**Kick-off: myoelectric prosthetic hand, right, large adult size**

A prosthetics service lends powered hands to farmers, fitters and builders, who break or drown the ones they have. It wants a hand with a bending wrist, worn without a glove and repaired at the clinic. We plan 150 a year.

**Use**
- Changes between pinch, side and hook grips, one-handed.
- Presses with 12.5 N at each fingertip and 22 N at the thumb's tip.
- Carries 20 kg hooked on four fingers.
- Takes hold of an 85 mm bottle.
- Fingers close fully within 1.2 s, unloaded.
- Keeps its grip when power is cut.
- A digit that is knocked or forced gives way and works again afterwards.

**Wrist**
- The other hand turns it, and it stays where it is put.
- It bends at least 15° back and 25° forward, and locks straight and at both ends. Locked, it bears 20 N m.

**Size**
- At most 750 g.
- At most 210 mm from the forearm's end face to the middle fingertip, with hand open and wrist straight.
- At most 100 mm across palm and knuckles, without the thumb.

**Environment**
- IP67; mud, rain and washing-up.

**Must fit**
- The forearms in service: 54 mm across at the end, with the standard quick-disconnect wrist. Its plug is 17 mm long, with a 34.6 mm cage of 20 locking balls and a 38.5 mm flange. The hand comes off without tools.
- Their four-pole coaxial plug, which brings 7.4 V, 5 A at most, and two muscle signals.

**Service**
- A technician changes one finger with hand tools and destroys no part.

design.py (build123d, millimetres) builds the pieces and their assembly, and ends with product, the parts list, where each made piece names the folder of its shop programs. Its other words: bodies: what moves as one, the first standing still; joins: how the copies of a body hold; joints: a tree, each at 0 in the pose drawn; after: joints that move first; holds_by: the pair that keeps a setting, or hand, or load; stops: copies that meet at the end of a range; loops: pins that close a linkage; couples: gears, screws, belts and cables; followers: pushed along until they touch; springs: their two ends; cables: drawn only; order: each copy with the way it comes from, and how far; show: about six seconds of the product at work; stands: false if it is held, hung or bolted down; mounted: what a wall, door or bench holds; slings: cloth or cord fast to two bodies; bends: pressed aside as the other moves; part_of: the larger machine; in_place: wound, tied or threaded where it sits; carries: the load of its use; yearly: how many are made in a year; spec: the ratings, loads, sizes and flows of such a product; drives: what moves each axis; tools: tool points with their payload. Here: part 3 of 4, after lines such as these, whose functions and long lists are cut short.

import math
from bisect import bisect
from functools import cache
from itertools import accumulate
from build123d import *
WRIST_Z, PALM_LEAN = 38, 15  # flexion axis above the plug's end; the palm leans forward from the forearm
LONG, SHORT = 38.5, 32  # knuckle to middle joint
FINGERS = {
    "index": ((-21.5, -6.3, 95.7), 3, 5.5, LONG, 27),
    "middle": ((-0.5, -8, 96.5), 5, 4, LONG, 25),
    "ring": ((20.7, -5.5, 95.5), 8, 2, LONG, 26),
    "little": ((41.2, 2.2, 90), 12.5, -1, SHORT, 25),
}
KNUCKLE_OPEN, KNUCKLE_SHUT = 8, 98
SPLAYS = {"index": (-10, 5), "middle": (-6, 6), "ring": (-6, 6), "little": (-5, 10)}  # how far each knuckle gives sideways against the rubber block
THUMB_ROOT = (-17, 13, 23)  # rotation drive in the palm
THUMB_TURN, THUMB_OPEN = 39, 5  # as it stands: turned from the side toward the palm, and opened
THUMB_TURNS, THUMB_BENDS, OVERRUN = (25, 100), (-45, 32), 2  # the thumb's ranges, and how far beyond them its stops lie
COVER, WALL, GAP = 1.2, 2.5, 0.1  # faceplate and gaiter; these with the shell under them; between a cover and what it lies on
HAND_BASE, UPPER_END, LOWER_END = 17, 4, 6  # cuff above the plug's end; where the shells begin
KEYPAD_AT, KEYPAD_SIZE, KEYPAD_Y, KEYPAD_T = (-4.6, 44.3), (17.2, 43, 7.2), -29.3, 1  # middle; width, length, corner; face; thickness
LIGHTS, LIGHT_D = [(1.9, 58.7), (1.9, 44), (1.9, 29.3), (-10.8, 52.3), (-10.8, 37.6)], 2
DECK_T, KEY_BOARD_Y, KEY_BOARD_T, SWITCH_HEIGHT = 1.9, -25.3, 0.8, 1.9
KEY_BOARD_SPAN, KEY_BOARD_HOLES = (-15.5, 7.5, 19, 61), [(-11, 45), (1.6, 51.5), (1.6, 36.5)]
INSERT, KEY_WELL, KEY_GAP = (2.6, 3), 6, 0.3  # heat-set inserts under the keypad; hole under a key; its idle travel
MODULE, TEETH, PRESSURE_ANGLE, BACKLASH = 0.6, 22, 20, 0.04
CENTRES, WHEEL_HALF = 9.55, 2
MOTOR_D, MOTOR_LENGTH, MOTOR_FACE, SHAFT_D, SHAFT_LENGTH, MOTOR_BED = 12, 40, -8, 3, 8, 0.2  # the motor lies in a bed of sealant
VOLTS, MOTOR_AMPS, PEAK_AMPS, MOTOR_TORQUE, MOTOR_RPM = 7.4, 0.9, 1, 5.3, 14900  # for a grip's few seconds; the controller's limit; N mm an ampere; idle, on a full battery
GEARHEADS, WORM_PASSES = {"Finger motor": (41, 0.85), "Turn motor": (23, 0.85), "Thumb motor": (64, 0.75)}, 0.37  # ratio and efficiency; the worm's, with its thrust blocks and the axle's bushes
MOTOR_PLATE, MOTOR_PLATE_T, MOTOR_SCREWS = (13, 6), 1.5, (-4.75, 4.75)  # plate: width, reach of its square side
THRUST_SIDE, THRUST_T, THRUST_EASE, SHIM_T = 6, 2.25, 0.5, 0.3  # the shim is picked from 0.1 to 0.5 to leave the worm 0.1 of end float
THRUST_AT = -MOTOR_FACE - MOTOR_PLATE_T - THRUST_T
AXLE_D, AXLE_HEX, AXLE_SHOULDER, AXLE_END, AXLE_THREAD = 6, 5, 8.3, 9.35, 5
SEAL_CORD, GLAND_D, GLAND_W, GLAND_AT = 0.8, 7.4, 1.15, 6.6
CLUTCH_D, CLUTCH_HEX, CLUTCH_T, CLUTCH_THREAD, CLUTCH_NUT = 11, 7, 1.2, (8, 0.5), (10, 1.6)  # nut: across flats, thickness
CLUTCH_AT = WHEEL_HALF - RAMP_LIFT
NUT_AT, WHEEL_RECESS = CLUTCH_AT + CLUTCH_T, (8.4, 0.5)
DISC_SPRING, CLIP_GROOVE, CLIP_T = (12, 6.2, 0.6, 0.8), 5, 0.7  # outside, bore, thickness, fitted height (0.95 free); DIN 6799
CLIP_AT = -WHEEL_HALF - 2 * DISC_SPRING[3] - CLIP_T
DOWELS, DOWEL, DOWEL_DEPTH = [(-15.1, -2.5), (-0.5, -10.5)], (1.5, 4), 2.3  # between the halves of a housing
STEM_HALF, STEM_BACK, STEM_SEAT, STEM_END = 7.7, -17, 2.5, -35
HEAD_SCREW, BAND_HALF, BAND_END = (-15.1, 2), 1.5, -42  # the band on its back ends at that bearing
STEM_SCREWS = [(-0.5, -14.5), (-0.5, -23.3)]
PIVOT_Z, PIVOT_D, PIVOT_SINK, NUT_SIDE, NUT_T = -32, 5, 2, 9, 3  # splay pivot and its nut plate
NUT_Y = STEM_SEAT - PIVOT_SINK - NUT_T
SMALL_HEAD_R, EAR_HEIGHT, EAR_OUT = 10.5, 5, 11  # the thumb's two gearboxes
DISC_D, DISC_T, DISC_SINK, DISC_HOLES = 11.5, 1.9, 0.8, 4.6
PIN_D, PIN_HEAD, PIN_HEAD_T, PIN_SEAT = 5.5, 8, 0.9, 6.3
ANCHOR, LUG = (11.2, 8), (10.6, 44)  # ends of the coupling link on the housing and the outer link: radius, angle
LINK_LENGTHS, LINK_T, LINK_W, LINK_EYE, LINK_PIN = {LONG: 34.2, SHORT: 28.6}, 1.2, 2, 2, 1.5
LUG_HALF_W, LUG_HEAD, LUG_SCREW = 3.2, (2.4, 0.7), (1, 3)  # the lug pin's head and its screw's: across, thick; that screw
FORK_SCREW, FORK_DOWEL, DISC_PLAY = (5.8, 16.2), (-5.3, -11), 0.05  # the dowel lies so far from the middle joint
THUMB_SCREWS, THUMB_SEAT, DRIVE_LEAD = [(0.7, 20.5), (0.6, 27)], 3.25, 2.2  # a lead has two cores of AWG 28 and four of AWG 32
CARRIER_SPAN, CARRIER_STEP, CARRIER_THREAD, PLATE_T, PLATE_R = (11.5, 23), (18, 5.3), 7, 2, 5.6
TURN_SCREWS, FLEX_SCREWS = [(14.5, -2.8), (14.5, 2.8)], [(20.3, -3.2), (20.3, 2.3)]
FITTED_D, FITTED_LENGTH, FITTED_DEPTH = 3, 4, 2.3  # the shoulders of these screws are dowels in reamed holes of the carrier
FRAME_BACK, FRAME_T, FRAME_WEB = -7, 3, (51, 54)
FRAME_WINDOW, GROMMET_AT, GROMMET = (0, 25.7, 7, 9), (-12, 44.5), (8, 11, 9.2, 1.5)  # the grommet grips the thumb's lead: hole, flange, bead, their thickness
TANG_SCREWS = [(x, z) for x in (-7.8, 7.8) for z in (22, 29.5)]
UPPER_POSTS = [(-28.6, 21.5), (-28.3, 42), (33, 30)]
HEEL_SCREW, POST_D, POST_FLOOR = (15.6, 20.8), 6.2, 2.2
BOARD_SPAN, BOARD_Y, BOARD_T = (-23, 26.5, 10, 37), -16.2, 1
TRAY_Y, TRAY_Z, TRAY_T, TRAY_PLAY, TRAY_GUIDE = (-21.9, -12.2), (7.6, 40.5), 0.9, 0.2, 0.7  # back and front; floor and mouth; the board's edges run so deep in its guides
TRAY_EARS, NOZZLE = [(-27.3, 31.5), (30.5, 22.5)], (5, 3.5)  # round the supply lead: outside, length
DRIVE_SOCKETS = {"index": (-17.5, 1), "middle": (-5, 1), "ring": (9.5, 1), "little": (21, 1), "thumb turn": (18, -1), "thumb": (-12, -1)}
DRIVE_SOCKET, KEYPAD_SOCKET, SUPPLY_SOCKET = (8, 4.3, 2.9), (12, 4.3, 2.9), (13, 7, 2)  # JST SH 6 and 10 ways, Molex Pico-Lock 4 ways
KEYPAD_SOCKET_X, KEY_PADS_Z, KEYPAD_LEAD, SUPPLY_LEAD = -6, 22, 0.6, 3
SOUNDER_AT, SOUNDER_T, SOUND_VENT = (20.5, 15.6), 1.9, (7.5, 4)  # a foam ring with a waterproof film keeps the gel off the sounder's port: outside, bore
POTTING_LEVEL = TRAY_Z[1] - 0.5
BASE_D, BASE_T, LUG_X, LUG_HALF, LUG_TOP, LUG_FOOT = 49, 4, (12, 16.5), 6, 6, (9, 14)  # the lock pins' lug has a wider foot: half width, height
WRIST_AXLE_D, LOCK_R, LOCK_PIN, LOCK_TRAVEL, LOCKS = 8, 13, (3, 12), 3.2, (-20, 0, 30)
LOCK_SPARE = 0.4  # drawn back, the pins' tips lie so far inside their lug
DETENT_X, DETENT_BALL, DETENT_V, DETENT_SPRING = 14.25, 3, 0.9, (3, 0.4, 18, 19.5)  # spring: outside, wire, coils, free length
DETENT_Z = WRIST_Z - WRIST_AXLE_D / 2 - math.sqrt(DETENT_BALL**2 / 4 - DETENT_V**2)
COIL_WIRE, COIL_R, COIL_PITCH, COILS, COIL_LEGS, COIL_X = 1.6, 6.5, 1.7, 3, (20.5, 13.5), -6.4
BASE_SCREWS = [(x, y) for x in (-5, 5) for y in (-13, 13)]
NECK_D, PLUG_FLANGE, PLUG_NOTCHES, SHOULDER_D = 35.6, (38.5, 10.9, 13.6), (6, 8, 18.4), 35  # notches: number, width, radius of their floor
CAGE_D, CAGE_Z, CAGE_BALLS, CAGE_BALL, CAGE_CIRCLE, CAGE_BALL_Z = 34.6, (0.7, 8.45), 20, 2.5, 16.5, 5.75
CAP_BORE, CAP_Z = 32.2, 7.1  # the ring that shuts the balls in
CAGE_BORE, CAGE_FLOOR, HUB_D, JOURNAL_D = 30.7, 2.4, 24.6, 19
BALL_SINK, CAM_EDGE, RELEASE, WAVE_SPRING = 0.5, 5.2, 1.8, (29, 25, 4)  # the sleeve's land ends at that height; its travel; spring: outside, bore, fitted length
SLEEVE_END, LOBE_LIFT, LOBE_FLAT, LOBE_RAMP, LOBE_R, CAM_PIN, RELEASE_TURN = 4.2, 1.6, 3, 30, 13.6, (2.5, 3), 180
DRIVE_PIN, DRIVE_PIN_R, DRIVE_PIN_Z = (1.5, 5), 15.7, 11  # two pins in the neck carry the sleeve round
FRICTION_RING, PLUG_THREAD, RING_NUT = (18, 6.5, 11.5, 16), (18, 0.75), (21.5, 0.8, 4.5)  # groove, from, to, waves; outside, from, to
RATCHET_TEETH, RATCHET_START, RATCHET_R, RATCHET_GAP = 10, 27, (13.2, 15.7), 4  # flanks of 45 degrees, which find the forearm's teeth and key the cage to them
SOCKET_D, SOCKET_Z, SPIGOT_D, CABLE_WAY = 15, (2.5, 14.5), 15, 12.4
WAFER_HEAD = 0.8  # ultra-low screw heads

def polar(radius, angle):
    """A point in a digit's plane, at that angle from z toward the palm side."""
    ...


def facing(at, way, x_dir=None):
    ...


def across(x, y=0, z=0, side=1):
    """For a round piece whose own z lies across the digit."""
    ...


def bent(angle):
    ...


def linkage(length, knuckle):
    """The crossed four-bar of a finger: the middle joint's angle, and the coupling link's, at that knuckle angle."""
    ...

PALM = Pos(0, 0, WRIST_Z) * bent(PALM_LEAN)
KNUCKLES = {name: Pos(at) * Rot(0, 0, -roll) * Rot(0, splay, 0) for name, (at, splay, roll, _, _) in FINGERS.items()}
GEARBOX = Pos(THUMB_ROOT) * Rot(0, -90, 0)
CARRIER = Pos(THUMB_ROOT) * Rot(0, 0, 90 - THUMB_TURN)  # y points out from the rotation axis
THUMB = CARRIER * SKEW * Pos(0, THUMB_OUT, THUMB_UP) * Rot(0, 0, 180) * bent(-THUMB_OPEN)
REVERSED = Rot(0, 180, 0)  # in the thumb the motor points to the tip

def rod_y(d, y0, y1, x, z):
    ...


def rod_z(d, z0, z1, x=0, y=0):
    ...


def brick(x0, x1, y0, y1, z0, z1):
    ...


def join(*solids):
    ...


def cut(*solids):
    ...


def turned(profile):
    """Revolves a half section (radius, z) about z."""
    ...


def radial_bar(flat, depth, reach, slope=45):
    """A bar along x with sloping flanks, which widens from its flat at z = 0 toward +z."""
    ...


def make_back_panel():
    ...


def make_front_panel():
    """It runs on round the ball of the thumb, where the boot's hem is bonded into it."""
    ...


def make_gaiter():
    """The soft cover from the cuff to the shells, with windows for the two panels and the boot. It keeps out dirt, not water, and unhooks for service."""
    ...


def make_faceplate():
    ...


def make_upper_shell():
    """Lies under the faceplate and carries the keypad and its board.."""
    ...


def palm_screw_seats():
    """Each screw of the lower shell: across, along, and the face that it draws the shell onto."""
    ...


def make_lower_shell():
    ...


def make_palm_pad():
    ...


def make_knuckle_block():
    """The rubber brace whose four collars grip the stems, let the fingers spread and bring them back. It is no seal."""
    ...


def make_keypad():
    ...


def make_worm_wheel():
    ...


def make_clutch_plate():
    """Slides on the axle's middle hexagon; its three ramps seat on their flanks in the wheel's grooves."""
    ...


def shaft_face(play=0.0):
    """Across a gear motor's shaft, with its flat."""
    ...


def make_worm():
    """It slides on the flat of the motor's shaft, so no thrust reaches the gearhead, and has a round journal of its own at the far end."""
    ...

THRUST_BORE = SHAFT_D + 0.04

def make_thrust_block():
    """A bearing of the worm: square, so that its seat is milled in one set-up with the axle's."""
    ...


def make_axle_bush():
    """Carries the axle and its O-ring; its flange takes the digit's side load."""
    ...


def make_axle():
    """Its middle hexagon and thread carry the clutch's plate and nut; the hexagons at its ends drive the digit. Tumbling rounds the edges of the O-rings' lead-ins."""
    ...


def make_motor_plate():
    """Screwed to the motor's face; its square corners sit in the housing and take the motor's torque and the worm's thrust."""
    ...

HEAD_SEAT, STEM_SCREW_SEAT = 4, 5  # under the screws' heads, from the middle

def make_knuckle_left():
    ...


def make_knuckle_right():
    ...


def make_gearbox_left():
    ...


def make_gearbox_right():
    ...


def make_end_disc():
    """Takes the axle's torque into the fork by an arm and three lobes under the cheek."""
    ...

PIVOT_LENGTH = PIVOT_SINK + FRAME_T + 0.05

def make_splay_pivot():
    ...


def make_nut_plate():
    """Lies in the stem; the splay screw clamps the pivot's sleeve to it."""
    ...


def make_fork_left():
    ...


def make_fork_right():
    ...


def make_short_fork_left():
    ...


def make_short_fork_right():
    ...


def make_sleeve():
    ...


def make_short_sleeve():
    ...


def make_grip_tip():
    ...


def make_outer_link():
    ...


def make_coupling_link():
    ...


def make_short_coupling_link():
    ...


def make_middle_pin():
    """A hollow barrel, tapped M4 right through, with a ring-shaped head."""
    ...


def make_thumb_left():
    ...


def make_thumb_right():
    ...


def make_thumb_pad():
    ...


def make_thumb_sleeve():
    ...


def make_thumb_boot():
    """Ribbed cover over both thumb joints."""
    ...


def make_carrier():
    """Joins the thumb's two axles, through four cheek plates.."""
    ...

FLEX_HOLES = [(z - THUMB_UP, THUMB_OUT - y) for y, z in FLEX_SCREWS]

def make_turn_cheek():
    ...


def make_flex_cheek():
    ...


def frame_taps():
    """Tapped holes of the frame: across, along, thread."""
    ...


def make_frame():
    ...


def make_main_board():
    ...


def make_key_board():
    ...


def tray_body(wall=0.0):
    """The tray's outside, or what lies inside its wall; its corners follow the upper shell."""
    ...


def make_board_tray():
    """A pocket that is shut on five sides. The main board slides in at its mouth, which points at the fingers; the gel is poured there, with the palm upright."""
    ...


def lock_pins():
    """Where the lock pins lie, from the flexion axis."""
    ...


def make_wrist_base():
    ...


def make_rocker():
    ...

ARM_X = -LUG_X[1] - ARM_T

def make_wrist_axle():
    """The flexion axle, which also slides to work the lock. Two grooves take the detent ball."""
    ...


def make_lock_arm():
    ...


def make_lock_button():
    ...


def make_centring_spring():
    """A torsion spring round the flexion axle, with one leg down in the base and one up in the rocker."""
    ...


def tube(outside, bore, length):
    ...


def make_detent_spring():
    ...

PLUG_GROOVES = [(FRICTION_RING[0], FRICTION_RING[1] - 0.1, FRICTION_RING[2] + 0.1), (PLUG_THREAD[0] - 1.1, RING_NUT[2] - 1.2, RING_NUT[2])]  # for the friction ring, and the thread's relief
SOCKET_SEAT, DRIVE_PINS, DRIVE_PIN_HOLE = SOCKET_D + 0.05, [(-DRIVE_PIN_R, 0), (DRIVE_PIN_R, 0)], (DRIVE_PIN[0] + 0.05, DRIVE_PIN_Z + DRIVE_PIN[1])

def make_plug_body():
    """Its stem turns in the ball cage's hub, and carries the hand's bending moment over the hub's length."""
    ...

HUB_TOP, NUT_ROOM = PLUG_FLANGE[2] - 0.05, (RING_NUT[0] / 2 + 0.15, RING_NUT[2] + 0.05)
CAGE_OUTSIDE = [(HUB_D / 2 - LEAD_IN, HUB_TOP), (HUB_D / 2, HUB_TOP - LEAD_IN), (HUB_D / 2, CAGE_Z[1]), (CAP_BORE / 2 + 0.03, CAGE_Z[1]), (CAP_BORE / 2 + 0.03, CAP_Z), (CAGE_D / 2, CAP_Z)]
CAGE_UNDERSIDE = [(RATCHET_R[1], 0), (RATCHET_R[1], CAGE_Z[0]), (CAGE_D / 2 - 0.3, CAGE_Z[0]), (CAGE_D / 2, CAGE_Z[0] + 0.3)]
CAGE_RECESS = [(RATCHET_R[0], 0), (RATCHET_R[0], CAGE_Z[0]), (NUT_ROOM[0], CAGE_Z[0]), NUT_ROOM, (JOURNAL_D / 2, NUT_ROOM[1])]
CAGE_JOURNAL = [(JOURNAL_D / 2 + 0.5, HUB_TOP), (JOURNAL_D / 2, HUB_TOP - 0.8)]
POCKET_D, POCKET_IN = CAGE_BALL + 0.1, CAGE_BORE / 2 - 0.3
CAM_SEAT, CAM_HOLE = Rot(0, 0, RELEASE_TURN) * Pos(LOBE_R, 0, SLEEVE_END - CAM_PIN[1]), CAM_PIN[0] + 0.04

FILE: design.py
def make_ball_cage():
    """Stays put in the forearm. Each ball lies in a radial slot that is open to the lock sleeve, and too narrow at the rim to let it out."""
    with BuildPart(mode=Mode.PRIVATE) as pocket:
        with BuildSketch(Plane.XY.offset(CAGE_BALL_Z - POCKET_D / 2)):
            SlotCenterPoint(((CAGE_CIRCLE + POCKET_IN) / 2, 0), (CAGE_CIRCLE, 0), POCKET_D)
        extrude(amount=5)
        fillet(pocket.faces().sort_by(Axis.Z)[0].edges(), CAGE_BALL / 2)
    with BuildPart() as cage:
        turned(CAGE_OUTSIDE + CAGE_UNDERSIDE[::-1] + CAGE_RECESS + CAGE_JOURNAL[::-1])
        cut(rod_z(CAGE_BORE, CAGE_FLOOR, HUB_TOP).cut(rod_z(HUB_D, 0, HUB_TOP)))
        cut(CAM_SEAT * rod_z(CAM_HOLE, 0, CAM_PIN[1]))
        cut(*(Rot(0, 0, 360 / CAGE_BALLS * k) * pocket.part for k in range(CAGE_BALLS)))
        cut(*(Rot(0, 0, RATCHET_START + 360 / RATCHET_TEETH * k) * Pos(RATCHET_R[0] - 1, 0, CAGE_Z[0]) * Rot(180, 0, 0) * radial_bar(RATCHET_GAP, 1, 4) for k in range(RATCHET_TEETH)))
    return cage.part


CAP_PROFILE = [(CAP_BORE / 2 + 0.2, CAP_Z), (CAGE_D / 2, CAP_Z), (CAGE_D / 2, CAGE_Z[1]), (CAP_BORE / 2, CAGE_Z[1]), (CAP_BORE / 2, CAP_Z + 0.2)]


def make_cage_cap():
    with BuildPart() as cap:
        turned(CAP_PROFILE)
    return cap.part


CAM_R, SPRING_FLOOR, SLEEVE_STOP = CAGE_CIRCLE - CAGE_BALL / 2, PLUG_FLANGE[2] - WAVE_SPRING[2], PLUG_FLANGE[2] - RELEASE
LOBE_END, PIN_SLOT = SLEEVE_END - LOBE_LIFT, (DRIVE_PIN[0] + 0.1, DRIVE_PIN_Z - RELEASE - 0.1)  # slot: width, floor
SLEEVE_OUTSIDE = [(CAM_R - BALL_SINK, LOBE_END), (CAM_R - BALL_SINK, CAM_EDGE - BALL_SINK), (CAM_R, CAM_EDGE), (CAM_R, CAGE_Z[1]), (SHOULDER_D / 2, CAGE_Z[1]), (SHOULDER_D / 2, PLUG_FLANGE[1]),
                  (PLUG_FLANGE[0] / 2, PLUG_FLANGE[1]), (PLUG_FLANGE[0] / 2, PLUG_FLANGE[2])]
SLEEVE_INSIDE = [(NECK_D / 2 + 0.12, PLUG_FLANGE[2]), (NECK_D / 2 + 0.12, SLEEVE_STOP), (WAVE_SPRING[0] / 2 + 0.4, SLEEVE_STOP), (WAVE_SPRING[0] / 2 + 0.4, SPRING_FLOOR), (HUB_D / 2 + 0.05, SPRING_FLOOR),
                 (HUB_D / 2 + 0.05, LOBE_END)]


def plug_flange_face():
    count, width, floor = PLUG_NOTCHES
    with BuildSketch(mode=Mode.PRIVATE) as face:
        Circle(PLUG_FLANGE[0] / 2)
        with PolarLocations(floor + 4, count, start_angle=25):
            RectangleRounded(8, width, 1.6, mode=Mode.SUBTRACT)
    return face.sketch


def pin_slots():
    with BuildSketch(mode=Mode.PRIVATE) as face:
        with PolarLocations(DRIVE_PIN_R - 0.6, len(DRIVE_PINS)):
            SlotCenterToCenter(1.4, PIN_SLOT[0])
    return face.sketch


def make_lock_sleeve():
    """Its land stands square behind the balls, so no load on them can lift it; only its lobe does."""
    with BuildPart() as sleeve:
        turned(SLEEVE_OUTSIDE + SLEEVE_INSIDE)
        extrude(plug_flange_face(), 25, mode=Mode.INTERSECT)
        cut(rod_z(CAGE_D, 0, SLEEVE_END).cut(Pos(0, 0, LOBE_END) * radial_bar(LOBE_FLAT, LOBE_LIFT, CAGE_D, LOBE_RAMP)))
        extrude(Pos(0, 0, PIN_SLOT[1]) * pin_slots(), 5, dir=(0, 0, 1), mode=Mode.SUBTRACT)
    return sleeve.part


SPANNER_SLOT = (2, 1)


def make_ring_nut():
    """Tightened against the stem's shoulder, it keeps the plug in the cage.."""
    with BuildPart() as nut:
        add(rod_z(*RING_NUT))
        Hole(PLUG_THREAD[0] / 2)
        cut(brick(-15, 15, -SPANNER_SLOT[0] / 2, SPANNER_SLOT[0] / 2, 0, RING_NUT[1] + SPANNER_SLOT[1]))
    return nut.part


# ---- Bought parts
def screw(d, length, head_d, head_t, sunk_head=False, point=0.0, socket=None):
    """Its origin lies on the face that bears on the work; a countersunk head lies below it."""
    tip = [(d / 2, point - length), (d / 10, -length), (0, -length)] if point else [(d / 2, -length), (0, -length)]
    head = [(0, 0), (head_d / 2, 0), (d / 2, (d - head_d) / 2)] if sunk_head else [(0, head_t), (head_d / 2 - head_t / 3, head_t), (head_d / 2, head_t / 2), (head_d / 2, 0), (d / 2, 0)]
    with BuildPart() as part:
        turned(head + tip)
        with BuildSketch(Plane.XY.offset(0 if sunk_head else head_t)):
            RegularPolygon((socket or 0.6 * d) / 2, 6, major_radius=False)
        extrude(amount=-0.45 * d, mode=Mode.SUBTRACT)
    return part.part


def tapping(d, length):
    return screw(d, length, 1.9 * d, 0.83 * d, point=0.8 * d)


def make_gearmotor():
    with BuildPart() as motor:
        turned([(0, 0), (MOTOR_D / 2, 0), (MOTOR_D / 2, -15), (MOTOR_D / 2 - 0.2, -15.2), (MOTOR_D / 2, -15.4), (MOTOR_D / 2, 4 - MOTOR_LENGTH), (MOTOR_D / 2 - 0.4, 4 - MOTOR_LENGTH), (MOTOR_D / 2 - 0.4, -MOTOR_LENGTH), (0, -MOTOR_LENGTH)])
        cut(*(rod_z(1.6, -3.2, 0, x) for x in MOTOR_SCREWS))
    return motor.part


def make_motor_shaft():
    with BuildPart() as shaft:
        extrude(shaft_face(), SHAFT_LENGTH, dir=(0, 0, 1))
        add(rod_z(SHAFT_D, 0, -MOTOR_FACE - THRUST_AT - 0.5))
    return shaft.part


def make_disc_spring():
    outside, bore, thickness, height = DISC_SPRING
    with BuildPart() as spring:
        turned([(bore / 2, 0), (outside / 2, height - thickness), (outside / 2, height), (bore / 2, thickness)])
    return spring.part


def make_clip():
    with BuildPart() as clip:
        with BuildSketch():
            Circle(5.5)
            Circle(CLIP_GROOVE / 2, mode=Mode.SUBTRACT)
            Rectangle(6, 4.1, align=(Align.MIN, Align.CENTER), mode=Mode.SUBTRACT)
        extrude(amount=CLIP_T)
    return clip.part


def make_insert():
    with BuildPart() as insert:
        add(rod_z(INSERT[0], -INSERT[1], 0))
        Hole(0.8)
    return insert.part


def make_grommet():
    hole, flange, bead, lip = GROMMET
    with BuildPart() as grommet:
        add([rod_z(hole, 0, FRAME_T), rod_z(bead, -lip, 0), rod_z(flange, FRAME_T, FRAME_T + lip)])
        Hole(DRIVE_LEAD / 2)
    return grommet.part


def make_coaxial_socket():
    with BuildPart() as socket:
        add(rod_z(SOCKET_D, *SOCKET_Z))
        cut(rod_z(9, 0, SOCKET_Z[1] - 2))
    return socket.part


def make_friction_ring():
    """A split, corrugated spring band, drawn at its free height."""
    groove, start, end, waves = FRICTION_RING
    with BuildPart() as ring:
        with BuildSketch(Plane.XY.offset(start)):
            Circle(groove / 2 + 0.2)
            with PolarLocations(JOURNAL_D / 2 + 0.1 - 1.5, waves):
                Circle(1.5)
            Circle(groove / 2, mode=Mode.SUBTRACT)
            Rectangle(groove, 1, rotation=180 / waves, align=(Align.MIN, Align.CENTER), mode=Mode.SUBTRACT)
        extrude(amount=end - start)
    return ring.part


def make_clutch_nut():
    with BuildPart() as nut:
        with BuildSketch():
            RegularPolygon(CLUTCH_NUT[0] / 2, 6, major_radius=False)
            Circle(CLUTCH_THREAD[0] / 2, mode=Mode.SUBTRACT)
        extrude(amount=CLUTCH_NUT[1])
    return nut.part


def make_cam_pin():
    d, length = CAM_PIN
    with BuildPart() as pin:
        add(rod_z(d, 0, length))
        fillet(pin.edges().sort_by(Axis.Z)[-1], d / 2 - 0.2)
    return pin.part


def make_lug_pin():
    length = 2 * LUG_HALF_W - 0.1
    with BuildPart() as pin:
        add(screw(LINK_PIN, length, *LUG_HEAD))
        cut(rod_z(LUG_SCREW[0], -length, LUG_SCREW[1] + 0.6 - length))
    return pin.part


def make_carrier_screw():
    with BuildPart() as fitted:
        add([screw(2, FITTED_LENGTH + 4, 5, 1.2), rod_z(FITTED_D - 0.01, -FITTED_LENGTH, 0)])
    return fitted.part


def make_potting():
    """Soft polyurethane that fills the tray, round the main board, its sockets and the ends of their leads. It peels off a plug for service, and is made good."""
    into_palm = PALM.inverse()
    with BuildPart() as potting:
        join(tray_body(TRAY_T) & brick(-40, 40, -30, 0, 0, POTTING_LEVEL))
        cut(make_board_tray())
        cut(into_palm * ON_BOARD * make_main_board(), rod_y(SOUND_VENT[0], BOARD_Y, 0, *SOUNDER_AT))
        for at, size, d in (*((at, DRIVE_SOCKET, DRIVE_LEAD) for at in SOCKETS), (KEY_SOCKET, KEYPAD_SOCKET, KEYPAD_LEAD), (SUPPLY_AT, SUPPLY_SOCKET, SUPPLY_LEAD + GAP)):
            cut(into_palm * at * board_socket(*size).fuse(rod_y(d, 1, 4, 0, size[2] / 2)))
    return potting.part


def board_socket(width, depth, height):
    """A side-entry socket with its plug in it; the lead leaves toward +y."""
    with BuildPart() as socket:
        add(brick(-width / 2, width / 2, -depth, 0, 0, height))
        add(brick(0.5 - width / 2, width / 2 - 0.5, 0, 1.5, 0.2, height - 0.2))
    return socket.part


def o_ring(bore, cord):
    return Solid.make_torus((bore + cord) / 2, cord / 2)


# ---- Where the pieces stand
ROOTS = [PALM * knuckle for knuckle in KNUCKLES.values()]
LENGTHS = [length for _, _, _, length, _ in FINGERS.values()]
POSES = [angle for *_, angle in FINGERS.values()] + [THUMB_TURN, -THUMB_OPEN]
DRIVES = [*ROOTS, PALM * GEARBOX, PALM * THUMB * REVERSED]  # the six worm sets' housings
SHAFTS = [drive * bent(angle) for drive, angle in zip(DRIVES, POSES)]
AXLES = [shaft * across(0) for shaft in SHAFTS]
WORMS = [drive * Pos(0, -CENTRES, 0) * Rot(0, 0, -90 - TEETH * angle) for drive, angle in zip(DRIVES, POSES)]
FORKS = SHAFTS[:4]
TIPS = [fork * Pos(0, 0, length) * bent(linkage(length, angle)[0]) for fork, length, angle in zip(FORKS, LENGTHS, POSES)]
LINKS = [root * Pos(polar(*ANCHOR)) * bent(linkage(length, angle)[1]) * across(-LINK_T / 2) for root, length, angle in zip(ROOTS, LENGTHS, POSES)]
DIGIT, CHEEKS = PALM * THUMB, PALM * THUMB * bent(THUMB_OPEN)
ON_BOARD = PALM * facing((0, BOARD_Y, 0), (0, -1, 0), (1, 0, 0))
ON_KEY_BOARD = PALM * facing((0, KEY_BOARD_Y + KEY_BOARD_T, 0), (0, -1, 0), (1, 0, 0))
BALL_SEATS = [Rot(0, 0, 360 / CAGE_BALLS * k) * Pos(CAGE_CIRCLE, 0, CAGE_BALL_Z) for k in range(CAGE_BALLS)]
SIDES = (-1, 1)


def on_palm(x, y, z, side=1):
    """For a screw that is driven from the front (1) or the back (-1) of the hand."""
    return PALM * facing((x, y, z), (0, side, 0))


def on_board(board, thickness, x, z, side, turn=0):
    return board * Pos(x, z, thickness * (side > 0)) * Rot(0, 180 * (side < 0), 0) * Rot(0, 0, turn)


SOCKETS = [on_board(ON_BOARD, BOARD_T, x, BOARD_SPAN[3] - 0.5, side) for x, side in DRIVE_SOCKETS.values()]
KEY_SOCKET = on_board(ON_BOARD, BOARD_T, KEYPAD_SOCKET_X, KEY_BOARD_SPAN[2] + 0.5, 1, 180)
SUPPLY_AT = on_board(ON_BOARD, BOARD_T, 0, BOARD_SPAN[2] + 0.5, -1, 180)

if __name__ == "__main__":
    plug_body, ball_cage, lock_sleeve, ring_nut, coaxial_socket = make_plug_body(), make_ball_cage(), make_lock_sleeve(), make_ring_nut(), make_coaxial_socket()
    wrist_base, wrist_axle, rocker, lock_arm, lock_button = make_wrist_base(), make_wrist_axle(), make_rocker(), make_lock_arm(), make_lock_button()
    centring_spring, detent_spring = make_centring_spring(), make_detent_spring()
    frame, board_tray, main_board, key_board, keypad = make_frame(), make_board_tray(), make_main_board(), make_key_board(), make_keypad()
    upper_shell, lower_shell, faceplate, palm_pad, knuckle_block = make_upper_shell(), make_lower_shell(), make_faceplate(), make_palm_pad(), make_knuckle_block()
    gaiter, back_panel, front_panel, boot = make_gaiter(), make_back_panel(), make_front_panel(), make_thumb_boot()
    worm, worm_wheel, axle, thrust_block, end_disc, splay_pivot = make_worm(), make_worm_wheel(), make_axle(), make_thrust_block(), make_end_disc(), make_splay_pivot()
    knuckle_left, knuckle_right, gearbox_left, gearbox_right = make_knuckle_left(), make_knuckle_right(), make_gearbox_left(), make_gearbox_right()
    fork_left, fork_right, short_fork_left, short_fork_right = make_fork_left(), make_fork_right(), make_short_fork_left(), make_short_fork_right()
    long_sleeve, short_sleeve, outer_link, grip_tip = make_sleeve(), make_short_sleeve(), make_outer_link(), make_grip_tip()
    coupling_link, short_coupling_link, middle_pin = make_coupling_link(), make_short_coupling_link(), make_middle_pin()
    carrier, turn_cheek, flex_cheek = make_carrier(), make_turn_cheek(), make_flex_cheek()
    thumb_left, thumb_right, thumb_pad, thumb_sleeve = make_thumb_left(), make_thumb_right(), make_thumb_pad(), make_thumb_sleeve()
    motor_plate, nut_plate, cage_cap = make_motor_plate(), make_nut_plate(), make_cage_cap()
    gearmotor, motor_shaft, disc_spring, clip, grommet = make_gearmotor(), make_motor_shaft(), make_disc_spring(), make_clip(), make_grommet()
    axle_bush, clutch_plate, clutch_nut, shim = make_axle_bush(), make_clutch_plate(), make_clutch_nut(), tube(THRUST_SIDE, THRUST_BORE, SHIM_T)
    axle_seal, friction_ring, wave_spring, potting = o_ring(AXLE_D, SEAL_CORD), make_friction_ring(), tube(*WAVE_SPRING), make_potting()
    drive_pin, cam_pin = tube(DRIVE_PIN[0], 0, DRIVE_PIN[1]), make_cam_pin()
    cage_ball, detent_ball = (Solid.make_sphere(d / 2) for d in (CAGE_BALL, DETENT_BALL))
    link_pin, lock_pin, dowel, light_pipe = tube(LINK_PIN, 0, 8), tube(LOCK_PIN[0], 0, LOCK_PIN[1]), tube(DOWEL[0], 0, DOWEL[1]), tube(LIGHT_D, 0, 3)
    drive_socket, keypad_socket, supply_socket = board_socket(*DRIVE_SOCKET), board_socket(*KEYPAD_SOCKET), board_socket(*SUPPLY_SOCKET)
    small_tapping, large_tapping, heel_screw, thumb_screw = tapping(1.6, 8), tapping(2.2, 9.5), tapping(2.2, 6.5), tapping(1.6, 6.5)
    disc_screw, cheek_screw, splay_screw, pin_screw = (screw(d, length, head, WAFER_HEAD) for d, length, head in ((3, 4, 7), (3, 5, 7), (3, 8, 7), (4, 5, PIN_HEAD)))
    wrist_screw, carrier_screw, lug_pin, lug_screw = screw(3, 8, 6.7, 0, True), make_carrier_screw(), make_lug_pin(), screw(*LUG_SCREW, *LUG_HEAD, socket=0.9)
    shell_screw, ear_screw, sound_vent = screw(2, 5, 4, 1.6), screw(2.5, 8, 4.7, 1.4), tube(*SOUND_VENT, TRAY_Y[1] - TRAY_T - BOARD_Y - SOUNDER_T)

    motor_screw, key_board_screw, insert = screw(1.6, 4, 3.2, 1.3), screw(1.6, 3, 3.2, 1.3), make_insert()
    assembly = Compound(children=[
        Location() * ball_cage,  # Ball cage-1
        *[at * cage_ball for at in BALL_SEATS],  # Cage ball
        CAM_SEAT * cam_pin,  # Cam pin-1
        Location() * cage_cap,  # Cage cap-1
        Location() * plug_body,  # Plug body-1
        *[Pos(*at, DRIVE_PIN_Z) * drive_pin for at in DRIVE_PINS],  # Drive pin
        Location() * friction_ring,  # Friction ring-1
        Location() * coaxial_socket,  # Coaxial socket-1
        Location() * lock_sleeve,  # Lock sleeve-1
        Pos(0, 0, SPRING_FLOOR) * wave_spring,  # Sleeve spring-1
        Location() * ring_nut,  # Ring nut-1
        Pos(0, 0, HAND_BASE) * wrist_base,  # Wrist base-1
        *[facing((x, y, PLUG_FLANGE[2]), (0, 0, -1)) * wrist_screw for x, y in BASE_SCREWS],  # Base screw
        across(0, 0, WRIST_Z) * wrist_axle,  # Wrist axle-1
        across(ARM_X, 0, WRIST_Z) * lock_arm,  # Lock arm-1
        *[across(LOCK_TRAVEL - LOCK_SPARE - LUG_X[0], p.Y, WRIST_Z + p.Z, -1) * lock_pin for p in lock_pins()],  # Lock pin
        across(LUG_X[1] + LOCK_TRAVEL, 0, WRIST_Z) * lock_button,  # Lock button-1
        Pos(DETENT_X, 0, DETENT_Z) * detent_ball,  # Detent ball-1
        Pos(DETENT_X, 0, HAND_BASE) * detent_spring,  # Detent spring-1
        *[Rot(0, 0, turn) * facing((COIL_X, 0, WRIST_Z), (1, 0, 0), (0, 1, 0)) * centring_spring for turn in (0, 180)],  # Centring spring
        PALM * rocker,  # Rocker-1
        PALM * frame,  # Frame-1
        *[on_palm(x, FRAME_BACK + FRAME_T, z) * wrist_screw for x, z in TANG_SCREWS],  # Tang screw
        on_palm(GROMMET_AT[0], FRAME_BACK, GROMMET_AT[1]) * grommet,  # Grommet-1
        PALM * board_tray,  # Board tray-1
        ON_BOARD * main_board,  # Main board-1
        *[on_palm(x, FRAME_BACK - POST_FLOOR, z, -1) * shell_screw for x, z in TRAY_EARS],  # Board screw
        on_palm(SOUNDER_AT[0], BOARD_Y + SOUNDER_T, SOUNDER_AT[1]) * sound_vent,  # Sound vent-1
        *[at * drive_socket for at in SOCKETS],  # Drive socket
        KEY_SOCKET * keypad_socket,  # Keypad socket-1
        SUPPLY_AT * supply_socket,  # Supply socket-1
        PALM * potting,  # Potting-1
        ON_KEY_BOARD * key_board,  # Key board-1
        *[on_palm(x, KEY_BOARD_Y, z) * insert for x, z in KEY_BOARD_HOLES],  # Key board insert
        *[on_palm(x, KEY_BOARD_Y + KEY_BOARD_T, z) * key_board_screw for x, z in KEY_BOARD_HOLES],  # Key board screw
        *[on_palm(x, KEYPAD_Y, z) * light_pipe for x, z in LIGHTS],  # Light pipe
        PALM * keypad,  # Keypad-1
        PALM * upper_shell,  # Upper shell-1
        *[on_palm(x, FRAME_BACK - POST_FLOOR, z, -1) * shell_screw for x, z in UPPER_POSTS],  # Upper shell screw
        PALM * lower_shell,  # Lower shell-1
        *[on_palm(x, y + POST_FLOOR, z) * shell_screw for x, z, y in palm_screw_seats()[:-1]],  # Palm screw
        on_palm(HEEL_SCREW[0], THUMB_ROOT[1] + STEM_SEAT + POST_FLOOR, HEEL_SCREW[1]) * heel_screw,  # Heel screw-1
        PALM * faceplate,  # Faceplate-1
        PALM * palm_pad,  # Palm pad-1
        PALM * knuckle_block,  # Knuckle block-1
        PALM * gaiter,  # Gaiter-1
        PALM * back_panel,  # Back panel-1
        PALM * front_panel,  # Front panel-1
        PALM * boot,  # Thumb boot-1
        *[drive * Pos(0, -CENTRES, MOTOR_FACE) * gearmotor for drive in DRIVES[:4]],  # Finger motor
        DRIVES[4] * Pos(0, -CENTRES, MOTOR_FACE) * gearmotor,  # Turn motor-1
        DRIVES[5] * Pos(0, -CENTRES, MOTOR_FACE) * gearmotor,  # Thumb motor-1
        *[at * Pos(0, 0, MOTOR_FACE) * motor_shaft for at in WORMS[:4]],  # Finger motor shaft
        WORMS[4] * Pos(0, 0, MOTOR_FACE) * motor_shaft,  # Turn motor shaft-1
        WORMS[5] * Pos(0, 0, MOTOR_FACE) * motor_shaft,  # Thumb motor shaft-1
        *[drive * Pos(0, -CENTRES, MOTOR_FACE) * motor_plate for drive in DRIVES],  # Motor plate
        *[drive * Pos(x, -CENTRES, MOTOR_FACE + MOTOR_PLATE_T) * motor_screw for drive in DRIVES for x in MOTOR_SCREWS],  # Motor screw
        *[at * worm for at in WORMS],  # Worm
        *[drive * Pos(0, -CENTRES, 0) * place * thrust_block for drive in DRIVES for place in (REVERSED * Pos(0, 0, THRUST_AT), Pos(0, 0, THRUST_AT + SHIM_T))],  # Thrust block
        *[drive * Pos(0, -CENTRES, THRUST_AT) * shim for drive in DRIVES],  # Worm shim
        *[at * axle for at in AXLES],  # Axle
        *[at * worm_wheel for at in AXLES],  # Worm wheel
        *[at * Pos(0, 0, CLUTCH_AT) * clutch_plate for at in AXLES],  # Clutch plate
        *[at * Pos(0, 0, NUT_AT) * clutch_nut for at in AXLES],  # Clutch nut
        *[at * place * disc_spring for at in AXLES for place in (Pos(0, 0, -WHEEL_HALF) * Rot(180, 0, 0), Pos(0, 0, CLIP_AT + CLIP_T))],  # Disc spring
        *[at * Pos(0, 0, CLIP_AT) * clip for at in AXLES],  # Clutch clip
        *[drive * across(0, side=side) * axle_bush for drive in DRIVES for side in SIDES],  # Axle bush
        *[drive * across(side * (GLAND_AT + GLAND_W / 2)) * axle_seal for drive in DRIVES for side in SIDES],  # Axle seal
        *[drive * across(-DOWEL[1] / 2, *at) * dowel for drive in DRIVES for at in DOWELS],  # Housing dowel
        *[root * knuckle_left for root in ROOTS],  # Knuckle left
        *[root * knuckle_right for root in ROOTS],  # Knuckle right
        *[drive * across(-HEAD_SEAT, *HEAD_SCREW, -1) * small_tapping for drive in DRIVES[:5]],  # Head screw
        *[drive * across(-STEM_SCREW_SEAT, *at, -1) * large_tapping for drive in DRIVES[:5] for at in STEM_SCREWS],  # Stem screw
        *[root * facing((0, NUT_Y, PIVOT_Z), (0, 1, 0), (1, 0, 0)) * nut_plate for root in ROOTS],  # Nut plate
        *[root * facing((0, STEM_SEAT - PIVOT_SINK, PIVOT_Z), (0, 1, 0)) * splay_pivot for root in ROOTS],  # Splay pivot
        *[root * facing((0, STEM_SEAT - PIVOT_SINK + PIVOT_LENGTH, PIVOT_Z), (0, 1, 0)) * splay_screw for root in ROOTS],  # Splay screw
        *[root * Pos(polar(*ANCHOR)) * across(-4) * link_pin for root in ROOTS],  # Anchor pin
        *[fork * across(side * AXLE_SHOULDER, side=side) * end_disc for fork in FORKS for side in SIDES],  # End disc
        *[fork * across(side * (AXLE_SHOULDER + DISC_T - DISC_SINK), side=side) * disc_screw for fork in FORKS for side in SIDES],  # Disc screw
        *[fork * fork_left for fork in FORKS[:3]],  # Fork left
        *[fork * fork_right for fork in FORKS[:3]],  # Fork right
        FORKS[3] * short_fork_left,  # Short fork left-1
        FORKS[3] * short_fork_right,  # Short fork right-1
        *[fork * across(-STEM_SCREW_SEAT, *FORK_SCREW, -1) * large_tapping for fork in FORKS],  # Fork screw
        *[fork * across(-DOWEL[1] / 2, FORK_DOWEL[0], length + FORK_DOWEL[1]) * dowel for fork, length in zip(FORKS, LENGTHS)],  # Fork dowel
        *[fork * long_sleeve for fork in FORKS[:3]],  # Sleeve
        FORKS[3] * short_sleeve,  # Short sleeve-1
        *[fork * across(PIN_SEAT, 0, length) * middle_pin for fork, length in zip(FORKS, LENGTHS)],  # Middle pin
        *[fork * across(-PIN_SEAT, 0, length, -1) * pin_screw for fork, length in zip(FORKS, LENGTHS)],  # Pin screw
        *[at * coupling_link for at in LINKS[:3]],  # Coupling link
        LINKS[3] * short_coupling_link,  # Short coupling link-1
        *[tip * outer_link for tip in TIPS],  # Outer link
        *[tip * Pos(polar(*LUG)) * across(LUG_HALF_W) * lug_pin for tip in TIPS],  # Lug pin
        *[tip * Pos(polar(*LUG)) * across(-LUG_HALF_W, side=-1) * lug_screw for tip in TIPS],  # Lug screw
        *[tip * grip_tip for tip in TIPS],  # Grip tip
        DRIVES[4] * gearbox_left,  # Gearbox left-1
        DRIVES[4] * gearbox_right,  # Gearbox right-1
        *[on_palm(x, THUMB_ROOT[1] + STEM_BACK + EAR_HEIGHT, z) * ear_screw for x, z, d in frame_taps() if d == 2.5],  # Ear screw
        PALM * CARRIER * carrier,  # Carrier-1
        *[SHAFTS[4] * across(side * AXLE_SHOULDER, side=side) * turn_cheek for side in SIDES],  # Turn cheek
        *[CHEEKS * across(x, side=-1) * flex_cheek for x in (-AXLE_SHOULDER, AXLE_SHOULDER + PLATE_T)],  # Flex cheek
        *[at * across(side * (AXLE_SHOULDER + PLATE_T), side=side) * cheek_screw for at in (SHAFTS[4], CHEEKS) for side in SIDES],  # Cheek screw
        *[at * across(side * (AXLE_SHOULDER + PLATE_T), y, z, side) * carrier_screw for at, holes in ((SHAFTS[4], TURN_SCREWS), (CHEEKS, FLEX_HOLES)) for side in SIDES for z, y in holes],  # Carrier screw
        DIGIT * thumb_left,  # Thumb left-1
        DIGIT * thumb_right,  # Thumb right-1
        *[DIGIT * across(-THUMB_SEAT, *at, -1) * thumb_screw for at in ((HEAD_SCREW[0], -HEAD_SCREW[1]), *THUMB_SCREWS)],  # Thumb screw
        DIGIT * thumb_sleeve,  # Thumb sleeve-1
        DIGIT * thumb_pad,  # Thumb pad-1
    ])


# ---- Product
def spot(place, *point):
    return [round(v, 3) for v in (place * Pos(*point or (0, 0, 0))).position]


def way(place, *direction):
    return [round(v, 5) for v in (place * Pos(*direction)).position - place.position]


def copies(name, count, group=0):
    """The names of a piece's copies in one of several equal groups."""
    return [f"{name}-{group * count + k + 1}" for k in range(count)]


def sized(name, k):
    """The little finger has shorter pieces of its own."""
    return f"Short {name.lower()}-1" if LENGTHS[k] == SHORT else f"{name}-{k + 1}"


def put(names, direction=None, travel=30):
    return {"put": [names] if isinstance(names, str) else names, **({"from": direction, "travel": travel} if direction else {})}


def hinge(name, on, moves, place, axis, span=None, **more):
    return {"name": name, "type": "hinge", "on": on, "moves": moves, "at": spot(place), "axis": way(place, *axis), **({"range": span} if span else {}), **more}


AXES = [*FINGERS, "thumb turn", "thumb"]
MOTORS = [*copies("Finger motor", 4), "Turn motor-1", "Thumb motor-1"]
MOTOR_SHAFTS = [name.replace("-", " shaft-") for name in MOTORS]
HOUSINGS = [(f"Knuckle left-{k}", f"Knuckle right-{k}") for k in (1, 2, 3, 4)] + [("Gearbox left-1", "Gearbox right-1"), ("Thumb right-1", "Thumb left-1")]
NEUTRAL = {"wrist turn": 0, "wrist": 0}


def housed(k):
    """What a worm set's housing carries."""
    return [*HOUSINGS[k], MOTORS[k], f"Motor plate-{k + 1}", *copies("Motor screw", 2, k), f"Worm shim-{k + 1}", *(copy for piece in ("Thrust block", "Axle bush", "Axle seal", "Housing dowel") for copy in copies(piece, 2, k))]


def on_axle(k):
    return [*(f"{piece}-{k + 1}" for piece in ("Axle", "Worm wheel", "Clutch plate", "Clutch nut", "Clutch clip")), *copies("Disc spring", 2, k)]


def worm_set_steps(k):
    """The clip goes in before the springs are loaded; the nut then loads them, and is locked at the clutch's torque."""
    n, left, right, ahead = k + 1, way(DRIVES[k], -1, 0, 0), way(DRIVES[k], 1, 0, 0), way(DRIVES[k], 0, 0, 1)
    blocks, bushes, seals, springs = (copies(piece, 2, k) for piece in ("Thrust block", "Axle bush", "Axle seal", "Disc spring"))
    return [
        {"group": f"motor {n}", "steps": [put([MOTORS[k], MOTOR_SHAFTS[k]]), put(f"Motor plate-{n}", ahead, 16), put(copies("Motor screw", 2, k), ahead, 8),
                                          put(blocks[0], ahead, 15), put(f"Worm-{n}", ahead, 15), put(f"Worm shim-{n}", ahead, 6), put(blocks[1], ahead, 6)]},
        {"group": f"worm set {n}", "steps": [
            put(f"Axle-{n}"), put(f"Clutch plate-{n}", left, 15), put(f"Worm wheel-{n}", left, 15), put(springs[0], left, 12), put(springs[1], left, 12), put(f"Clutch clip-{n}", way(SHAFTS[k], 0, 0, -1), 12),
            put(f"Clutch nut-{n}", right, 12), put(f"@motor {n}", way(DRIVES[k], 0, -1, 0), 15)]},
        *({"group": f"{hand} half {n}", "steps": [put(HOUSINGS[k][j]), put(bushes[j], out, 8), put(seals[j], out, 6), *[put(copies("Housing dowel", 2, k), left, 6)] * j]}
          for j, (hand, out) in enumerate((("left", left), ("right", right)))),
    ]


def finger_steps(k):
    n, left, right = k + 1, way(ROOTS[k], -1, 0, 0), way(ROOTS[k], 1, 0, 0)
    discs, screws = copies("End disc", 2, k), copies("Disc screw", 2, k)
    return [
        *worm_set_steps(k),
        {"group": f"fingertip {n}", "steps": [put(f"Outer link-{n}"), put(f"Grip tip-{n}", way(TIPS[k], 0, 1, 0), 15), put(sized("Coupling link", k), way(TIPS[k], 0, 0.5, -1), 15),
                                              put(f"Lug pin-{n}", right, 12), put(f"Lug screw-{n}", left, 8)]},
        {"group": f"finger {n}", "steps": [
            put(f"@right half {n}"), put(f"@worm set {n}", left, 25), put(f"Nut plate-{n}", left, 12), put(f"Anchor pin-{n}", left, 12), put(f"@fingertip {n}", left, 25),
            put(f"@left half {n}", left, 25), put([f"Head screw-{n}", *copies("Stem screw", 2, k)], left, 15),
            put(discs[0], left, 8), put(discs[1], right, 8), put(screws[0], left, 8), put(screws[1], right, 8),
            put(sized("Fork right", k), right, 20), put(f"Fork dowel-{n}", left, 12), put(sized("Fork left", k), left, 20), put(f"Fork screw-{n}", left, 18),
            put(f"Middle pin-{n}", right, 20), put(f"Pin screw-{n}", left, 10), put(sized("Sleeve", k), way(FORKS[k], 0, 0.3, 1), 70)]},
    ]


def lead(d, finish, *points):
    """A cable through points, each (body, place, point, direction)."""
    return {"d": d, "finish": finish, "through": [[body, spot(place, *at), way(place, *heading)] for body, place, at, heading in points]}


def drive_lead(k, *points):
    return lead(DRIVE_LEAD, "red plastic", *points, ("palm", SOCKETS[k], PLUG_END, (0, -1, 0)))


def grip(fingers, turn, thumb):
    """A pose of the six drives, with the wrist locked at neutral."""
    return {**dict(zip(AXES, (*fingers, turn, thumb))), **NEUTRAL}


FRONT, BACK, UP, DOWN = way(PALM, 0, 1, 0), way(PALM, 0, -1, 0), [0, 0, 1], [0, 0, -1]
THUMB_LEFT, THUMB_RIGHT, TURN_UP, TURN_DOWN = way(DIGIT, -1, 0, 0), way(DIGIT, 1, 0, 0), way(PALM, 0, 0, 1), way(PALM, 0, 0, -1)
MOTOR_END, PLUG_END = (0, -CENTRES, MOTOR_FACE - MOTOR_LENGTH), (0, 1.5, DRIVE_SOCKET[2] / 2)
# the middle of each of the first three finger leads' bow in the palm, and its heading there
LEAD_BOWS = [((-18.5, -15.5, 42), (0.9, -1, -0.4)), ((-6, -15.4, 43.5), (-0.2, -0.1, -1)), ((9.5, -15, 43), (-0.9, -1, -0.8))]
RIBBON_FOLD = [(-19.6, 15.5, (0, -1, 0)), (-20.55, 18, UP), (-20.55, 30, UP), (-20.55, 44.5, UP), (-22.3, 46.3, (0, -1, 0)), (-24.1, 44.5, DOWN)]
WHITE, GREY, BLACK = "#d9dad8 paint", "#474958 plastic", "#1b1a1e plastic"
MADE = {  # material, finish, pieces
    ("PA12", WHITE): ["Faceplate", "Knuckle left", "Knuckle right", "Fork left", "Fork right", "Short fork left", "Short fork right", "Outer link", "Thumb left", "Thumb right", "Lower shell"],
    ("PA12", "black plastic"): ["Upper shell", "Lock button"],
    ("PA12", "black paint"): ["Gearbox left", "Gearbox right", "Board tray"],  # the paint seals their pores
    ("rubber EPDM", GREY): ["Knuckle block", "Palm pad", "Keypad", "Sleeve", "Short sleeve", "Thumb sleeve", "Grip tip", "Thumb pad"],
    ("silicone", GREY): ["Gaiter"],
    ("silicone", BLACK): ["Back panel", "Front panel", "Thumb boot"],
    ("aluminium 7075-T6", "aluminium"): ["Frame", "Rocker", "Wrist base", "Carrier"],
    ("aluminium 7075-T6", "#1b1a1e anodised aluminium"): ["Plug body", "Cage cap"],
    ("stainless steel 303", "blackened steel"): ["Ball cage"],
    ("stainless steel 420", "blackened steel"): ["Lock sleeve"],
    ("stainless steel 303", "stainless steel"): ["Middle pin", "Splay pivot", "Wrist axle"],
    ("nickel silver", "nickel"): ["Ring nut"],
    ("stainless steel 304", "stainless steel"): ["Lock arm", "Motor plate", "Nut plate", "Detent spring"],
    ("stainless steel 420", "stainless steel"): ["Axle", "Clutch plate", "End disc", "Turn cheek", "Flex cheek"],
    ("stainless spring steel 301", "stainless steel"): ["Coupling link", "Short coupling link", "Centring spring"],
    ("bearing steel 100Cr6", "steel"): ["Worm"],
    ("case-hardening steel 16MnCr5", "blackened steel"): ["Worm wheel"],
    ("phosphor bronze", "bronze"): ["Axle bush", "Thrust block"],
    ("FR4", "green plastic"): ["Main board", "Key board"],
}
THREADED = {name: {"threads": [{"male": male, "d": PLUG_THREAD[0], "pitch": PLUG_THREAD[1], "from": [0, 0, RING_NUT[1]], "to": [0, 0, end]}]}
            for name, male, end in (("Plug body", True, PLUG_GROOVES[1][1]), ("Ring nut", False, RING_NUT[2]))}
BOUGHT = {  # screws, pins and balls are stainless
    "BALL 2.5": ["Cage ball"], "BALL 3": ["Detent ball"], "ISO2338 1.5x4": ["Housing dowel", "Fork dowel"], "ORING 6x0.8": ["Axle seal"], "DIN6799 5": ["Clutch clip"], "INSERT M1.6x3": ["Key board insert"],
    "ISO2338 1.5x5": ["Drive pin"], "ISO2338 1.5x8": ["Anchor pin"], "ISO7045 M1.6x3": ["Key board screw"], "ISO10642 M3x8": ["Base screw", "Tang screw"],
    "ISO7045 M1.6x4": ["Motor screw"], "ISO7045 M2x5": ["Upper shell screw", "Palm screw", "Board screw"],
    "ISO7380 M2.5x8": ["Ear screw"], "TAPPING 1.6x8": ["Head screw"], "TAPPING 1.6x6.5": ["Thumb screw"], "TAPPING 2.2x6.5": ["Heel screw"], "TAPPING 2.2x9.5": ["Stem screw", "Fork screw"],
}


def unit(name, material, finish, grams, **more):
    return {"bought": name, "material": material, "finish": finish, "grams": grams, **more}


def wafer(d, length, pitch):
    return unit(f"ultra-low head screw M{d}x{length}, stainless", "stainless steel 304", "stainless steel", round(0.25 + d * d * length / 190, 2), threads=[{"male": True, "d": d, "pitch": pitch, "from": [0, 0, 0], "to": [0, 0, -length]}])


def motor(name):
    sold_as = f"coreless DC gear motor 12 mm, {VOLTS} V {MOTOR_AMPS} A, {GEARHEADS[name][0]}:1, 3 mm D-shaft, with magnetic encoder, its rear end and lead potted to IP67"
    taps = [{"male": False, "d": 1.6, "pitch": 0.35, "from": [x, 0, 0], "to": [x, 0, -3.2]} for x in MOTOR_SCREWS]
    return {name: unit(sold_as, "steel", "steel", 26, threads=taps), name + " shaft": unit(sold_as, "steel", "steel", 0.4)}


def rating(copy):
    """What a gear motor gives at its joint, behind the worm."""
    ratio, passes = GEARHEADS[copy.split("-")[0]]
    per_amp = MOTOR_TORQUE / 1000 * ratio * passes * TEETH * WORM_PASSES
    return {"rated": round(per_amp * MOTOR_AMPS, 2), "peak": round(per_amp * PEAK_AMPS, 2), "speed": round(6 * MOTOR_RPM / ratio / TEETH)}


product = {
    "name": "Myoelectric prosthetic hand",
    "yearly": 150,
    "pieces": {
        **{name: {"folder": name.lower().replace(" ", "_"), "material": material, "finish": finish, **THREADED.get(name, {})} for (material, finish), names in MADE.items() for name in names},
        **{name: {"bought": standard} for standard, names in BOUGHT.items() for name in names},
        **motor("Finger motor"), **motor("Turn motor"), **motor("Thumb motor"),
        "Disc screw": wafer(3, 4, 0.5), "Cheek screw": wafer(3, 5, 0.5), "Splay screw": wafer(3, 8, 0.5), "Pin screw": wafer(4, 5, 0.7),
        "Carrier screw": unit("low-head precision shoulder screw 3x4, M2x4, stainless", "stainless steel 303", "stainless steel", 0.5,
                              threads=[{"male": True, "d": 2, "pitch": 0.4, "from": [0, 0, -FITTED_LENGTH], "to": [0, 0, -FITTED_LENGTH - 4]}]),
        "Clutch nut": unit("thin panel nut M8x0.5, 10 across flats, 1.6 thick", "steel", "zinc steel", 0.45,
                           threads=[{"male": False, "d": CLUTCH_THREAD[0], "pitch": CLUTCH_THREAD[1], "from": [0, 0, 0], "to": [0, 0, CLUTCH_NUT[1]]}]),
        "Worm shim": unit("shim washer DIN 988 3x6x0.3", "spring steel", "steel", 0.05),
        "Friction ring": unit("tolerance ring 19x5 for slip joints, stainless, PTFE faced, slips at 2 N m", "stainless spring steel 301", "stainless steel", 0.6, flexible=True),
        "Sleeve spring": unit("crest-to-crest wave spring 29x25 with flat ends, stainless, 9 long free, 2.5 N/mm", "stainless spring steel 301", "stainless steel", 2),
        "Potting": unit("two-part polyurethane potting gel, soft, re-enterable", "TPU", "grey rubber", 8),
        "Sound vent": unit("self-adhesive acoustic vent IP67, on a closed-cell foam ring 7.5x4, 1.8 thick free", "foam", "black rubber", 0.02),
        "Disc spring": unit("disc spring DIN 2093 12x6.2x0.6", "spring steel", "blackened steel", 0.4),
        "Coaxial socket": unit("four-pole coaxial socket for quick-disconnect wrists, 7.4 V 5 A", "PBT-GF30", "black plastic", 3),
        "Drive socket": unit("connector JST SH, 6 ways, 1 A, side entry, with plug", "PA6", "white plastic", 0.2),
        "Keypad socket": unit("connector JST SH, 10 ways, side entry, with plug", "PA6", "white plastic", 0.3),
        "Supply socket": unit("connector Molex Pico-Lock 2.0, 4 ways, 6.5 A, with plug", "PA6", "black plastic", 0.4),
        "Lock pin": unit("hardened dowel pin ISO 8734 3x12, stainless", "stainless steel 420", "steel", 0.66),
        "Cam pin": unit("hardened round-headed locating pin 2.5x3, stainless", "stainless steel 420", "steel", 0.1),
        "Lug pin": unit("hardened headed barrel pin 1.5x6.3, tapped M1, stainless", "stainless steel 420", "stainless steel", 0.09,
                        threads=[{"male": False, "d": LUG_SCREW[0], "pitch": 0.25, "from": [0, 0, 0.1 - 2 * LUG_HALF_W], "to": [0, 0, LUG_SCREW[1] + 0.7 - 2 * LUG_HALF_W]}]),
        "Lug screw": unit("miniature low-head screw M1x3, stainless", "stainless steel 303", "stainless steel", 0.04,
                          threads=[{"male": True, "d": LUG_SCREW[0], "pitch": 0.25, "from": [0, 0, 0], "to": [0, 0, -LUG_SCREW[1]]}]),
        "Grommet": unit("split push-in cable grommet for an 8 mm hole in 3 mm plate", "rubber EPDM", "black rubber", 0.5),
        "Light pipe": unit("light pipe 2 x 3", "PC", "white plastic", 0.01),
    },

    "bodies": {
        "socket": ["Ball cage-1", "Cage cap-1", "Cam pin-1"],
        "lock sleeve": ["Lock sleeve-1"],
        **{f"ball {k}": [ball] for k, ball in enumerate(copies("Cage ball", CAGE_BALLS), 1)},
        "wrist": ["Plug body-1", *copies("Drive pin", 2), "Friction ring-1", "Coaxial socket-1", "Sleeve spring-1", "Ring nut-1", "Wrist base-1", *copies("Base screw", 4), "Detent spring-1", *copies("Centring spring", 2)],
        "lock": ["Wrist axle-1", "Lock arm-1", *copies("Lock pin", 2), "Lock button-1"],
        "detent": ["Detent ball-1"],
        "palm": ["Rocker-1", "Frame-1", "Grommet-1", *copies("Tang screw", 4), "Board tray-1", "Main board-1", *copies("Board screw", 2), *copies("Drive socket", 6), "Keypad socket-1", "Supply socket-1", "Potting-1", "Sound vent-1",
                 "Key board-1", *copies("Key board insert", 3), *copies("Key board screw", 3), *copies("Light pipe", 5), "Keypad-1", "Upper shell-1", *copies("Upper shell screw", 3), "Lower shell-1", *copies("Palm screw", 4), "Heel screw-1",
                 "Faceplate-1", "Palm pad-1", "Knuckle block-1", "Gaiter-1", "Back panel-1", "Front panel-1", *housed(4), "Head screw-5", *copies("Stem screw", 2, 4), *copies("Ear screw", 3)],
        **{f"{name} knuckle": [*housed(k), *copies("Stem screw", 2, k), *(f"{piece}-{k + 1}" for piece in ("Head screw", "Nut plate", "Splay pivot", "Splay screw", "Anchor pin"))] for k, name in enumerate(FINGERS)},
        **{f"{name} fork": [*on_axle(k), *copies("End disc", 2, k), *copies("Disc screw", 2, k), *(sized(piece, k) for piece in ("Fork left", "Fork right", "Sleeve")),
                            *(f"{piece}-{k + 1}" for piece in ("Fork screw", "Fork dowel", "Middle pin", "Pin screw"))] for k, name in enumerate(FINGERS)},
        **{f"{name} tip": [f"{piece}-{k + 1}" for piece in ("Outer link", "Lug pin", "Lug screw", "Grip tip")] for k, name in enumerate(FINGERS)},
        **{f"{name} link": [sized("Coupling link", k)] for k, name in enumerate(FINGERS)},
        "carrier": ["Carrier-1", "Thumb boot-1", *on_axle(4), *on_axle(5), *copies("Turn cheek", 2), *copies("Flex cheek", 2), *copies("Cheek screw", 4), *copies("Carrier screw", 8)],
        "thumb": [*housed(5), *copies("Thumb screw", 3), "Thumb sleeve-1", "Thumb pad-1"],
        **{f"{name} worm": [f"Worm-{k + 1}", MOTOR_SHAFTS[k]] for k, name in enumerate(AXES)},
    },
    # Water gets into the palm, as it does through fabric, and drains through the wrist base. Each drive, each board and the coaxial socket is sealed by itself.
    # So no cover is glued to the hand: gaiter, panels and boot are bonded into one skin that unhooks, and the shells unscrew.
    "joins": [
        ["Lock arm-1", "Wrist axle-1", "press"], *([pin, "Lock arm-1", "press"] for pin in copies("Lock pin", 2)), ["Lock button-1", "Wrist axle-1", "glue"],
        *([socket, "Main board-1", "solder"] for socket in (*copies("Drive socket", 6), "Keypad socket-1", "Supply socket-1")), *([seal, "Board tray-1", "glue"] for seal in ("Potting-1", "Sound vent-1")),
        *([insert, "Upper shell-1", "press"] for insert in copies("Key board insert", 3)),  # set in hot, on their knurls
        *([pipe, "Upper shell-1", "glue"] for pipe in copies("Light pipe", 5)), ["Keypad-1", "Upper shell-1", "glue"], ["Faceplate-1", "Upper shell-1", "snap"],
        ["Palm pad-1", "Lower shell-1", "glue"], *([cover, "Gaiter-1", "glue"] for cover in ("Back panel-1", "Front panel-1", "Thumb boot-1")), ["Thumb boot-1", "Front panel-1", "glue"],
        *(["Gaiter-1", other, "snap"] for other in ("Wrist base-1", "Upper shell-1", "Lower shell-1")), *(["Thumb boot-1", shell, "snap"] for shell in HOUSINGS[5]),
        ["Coaxial socket-1", "Plug body-1", "glue"], ["Cage cap-1", "Ball cage-1", "press"], ["Cam pin-1", "Ball cage-1", "glue"], *([pin, "Plug body-1", "glue"] for pin in copies("Drive pin", 2)),
        *([bush, shell, "press"] for k in range(6) for bush, shell in zip(copies("Axle bush", 2, k), HOUSINGS[k])),
        *([f"Grip tip-{n}", f"Outer link-{n}", "glue"] for n in (1, 2, 3, 4)), ["Thumb pad-1", "Thumb right-1", "glue"],
        # The seam of each worm set's housing, its bushes and its motor are bedded in silicone sealant, which carries no load; the halves are sealed with paint
        *([*pair, "glue"] for pair in HOUSINGS),
    ],
    "joints": [
        hinge("wrist turn", "socket", "wrist", Location(), UP, holds_by=["Friction ring-1", "Ball cage-1"]),
        {"name": "release", "type": "slide", "on": "wrist", "moves": "lock sleeve", "at": [0, 0, CAGE_Z[1]], "axis": UP, "range": [0, RELEASE]},
        *({"name": f"ball {k}", "type": "slide", "on": "socket", "moves": f"ball {k}", "at": spot(seat), "axis": way(seat, -1, 0, 0), "range": [0, BALL_SINK], "after": {"wrist turn": RELEASE_TURN}, "holds_by": "load"}
          for k, seat in enumerate(BALL_SEATS, 1)),
        {"name": "lock", "type": "slide", "on": "wrist", "moves": "lock", "at": [0, 0, WRIST_Z], "axis": [-1, 0, 0], "range": [0, LOCK_TRAVEL], "holds_by": ["Detent ball-1", "Wrist axle-1"]},
        {"name": "detent", "type": "slide", "on": "wrist", "moves": "detent", "at": [DETENT_X, 0, DETENT_Z], "axis": DOWN, "range": [0, 0.4]},
        hinge("wrist", "wrist", "palm", PALM, (-1, 0, 0), [LOCKS[0], LOCKS[-1]], after={"lock": LOCK_TRAVEL}, holds_by=["Lock pin-1", "Rocker-1"]),
        *(joint for k, name in enumerate(FINGERS) for joint in (
            hinge(f"{name} splay", "palm", f"{name} knuckle", ROOTS[k] * Pos(0, 0, PIVOT_Z), (0, 1, 0), list(SPLAYS[name]),
                  after={f"{other} splay": SPLAYS[other][j > k] for j, other in enumerate(FINGERS) if j != k}, holds_by=["Knuckle block-1", HOUSINGS[k][1]]),
            hinge(name, f"{name} knuckle", f"{name} fork", ROOTS[k], (-1, 0, 0), [KNUCKLE_OPEN - POSES[k], KNUCKLE_SHUT - POSES[k]], after={**NEUTRAL, f"{name} splay": 0}),
            hinge(f"{name} middle", f"{name} fork", f"{name} tip", TIPS[k], (-1, 0, 0)),
            hinge(f"{name} link", f"{name} knuckle", f"{name} link", LINKS[k], (0, 0, -1)),
            hinge(f"{name} worm", f"{name} knuckle", f"{name} worm", WORMS[k], DOWN))),
        hinge("thumb turn", "palm", "carrier", DRIVES[4], (-1, 0, 0), [a - THUMB_TURN for a in THUMB_TURNS]),
        hinge("thumb turn worm", "palm", "thumb turn worm", WORMS[4], DOWN),
        hinge("thumb", "carrier", "thumb", DIGIT, (-1, 0, 0), [a + THUMB_OPEN for a in THUMB_BENDS]),
        hinge("thumb worm", "thumb", "thumb worm", WORMS[5], DOWN),
    ],
    "loops": [{"between": [f"{name} link", f"{name} tip"], "at": spot(TIPS[k], polar(*LUG)), "axis": way(TIPS[k], 1, 0, 0)} for k, name in enumerate(FINGERS)],
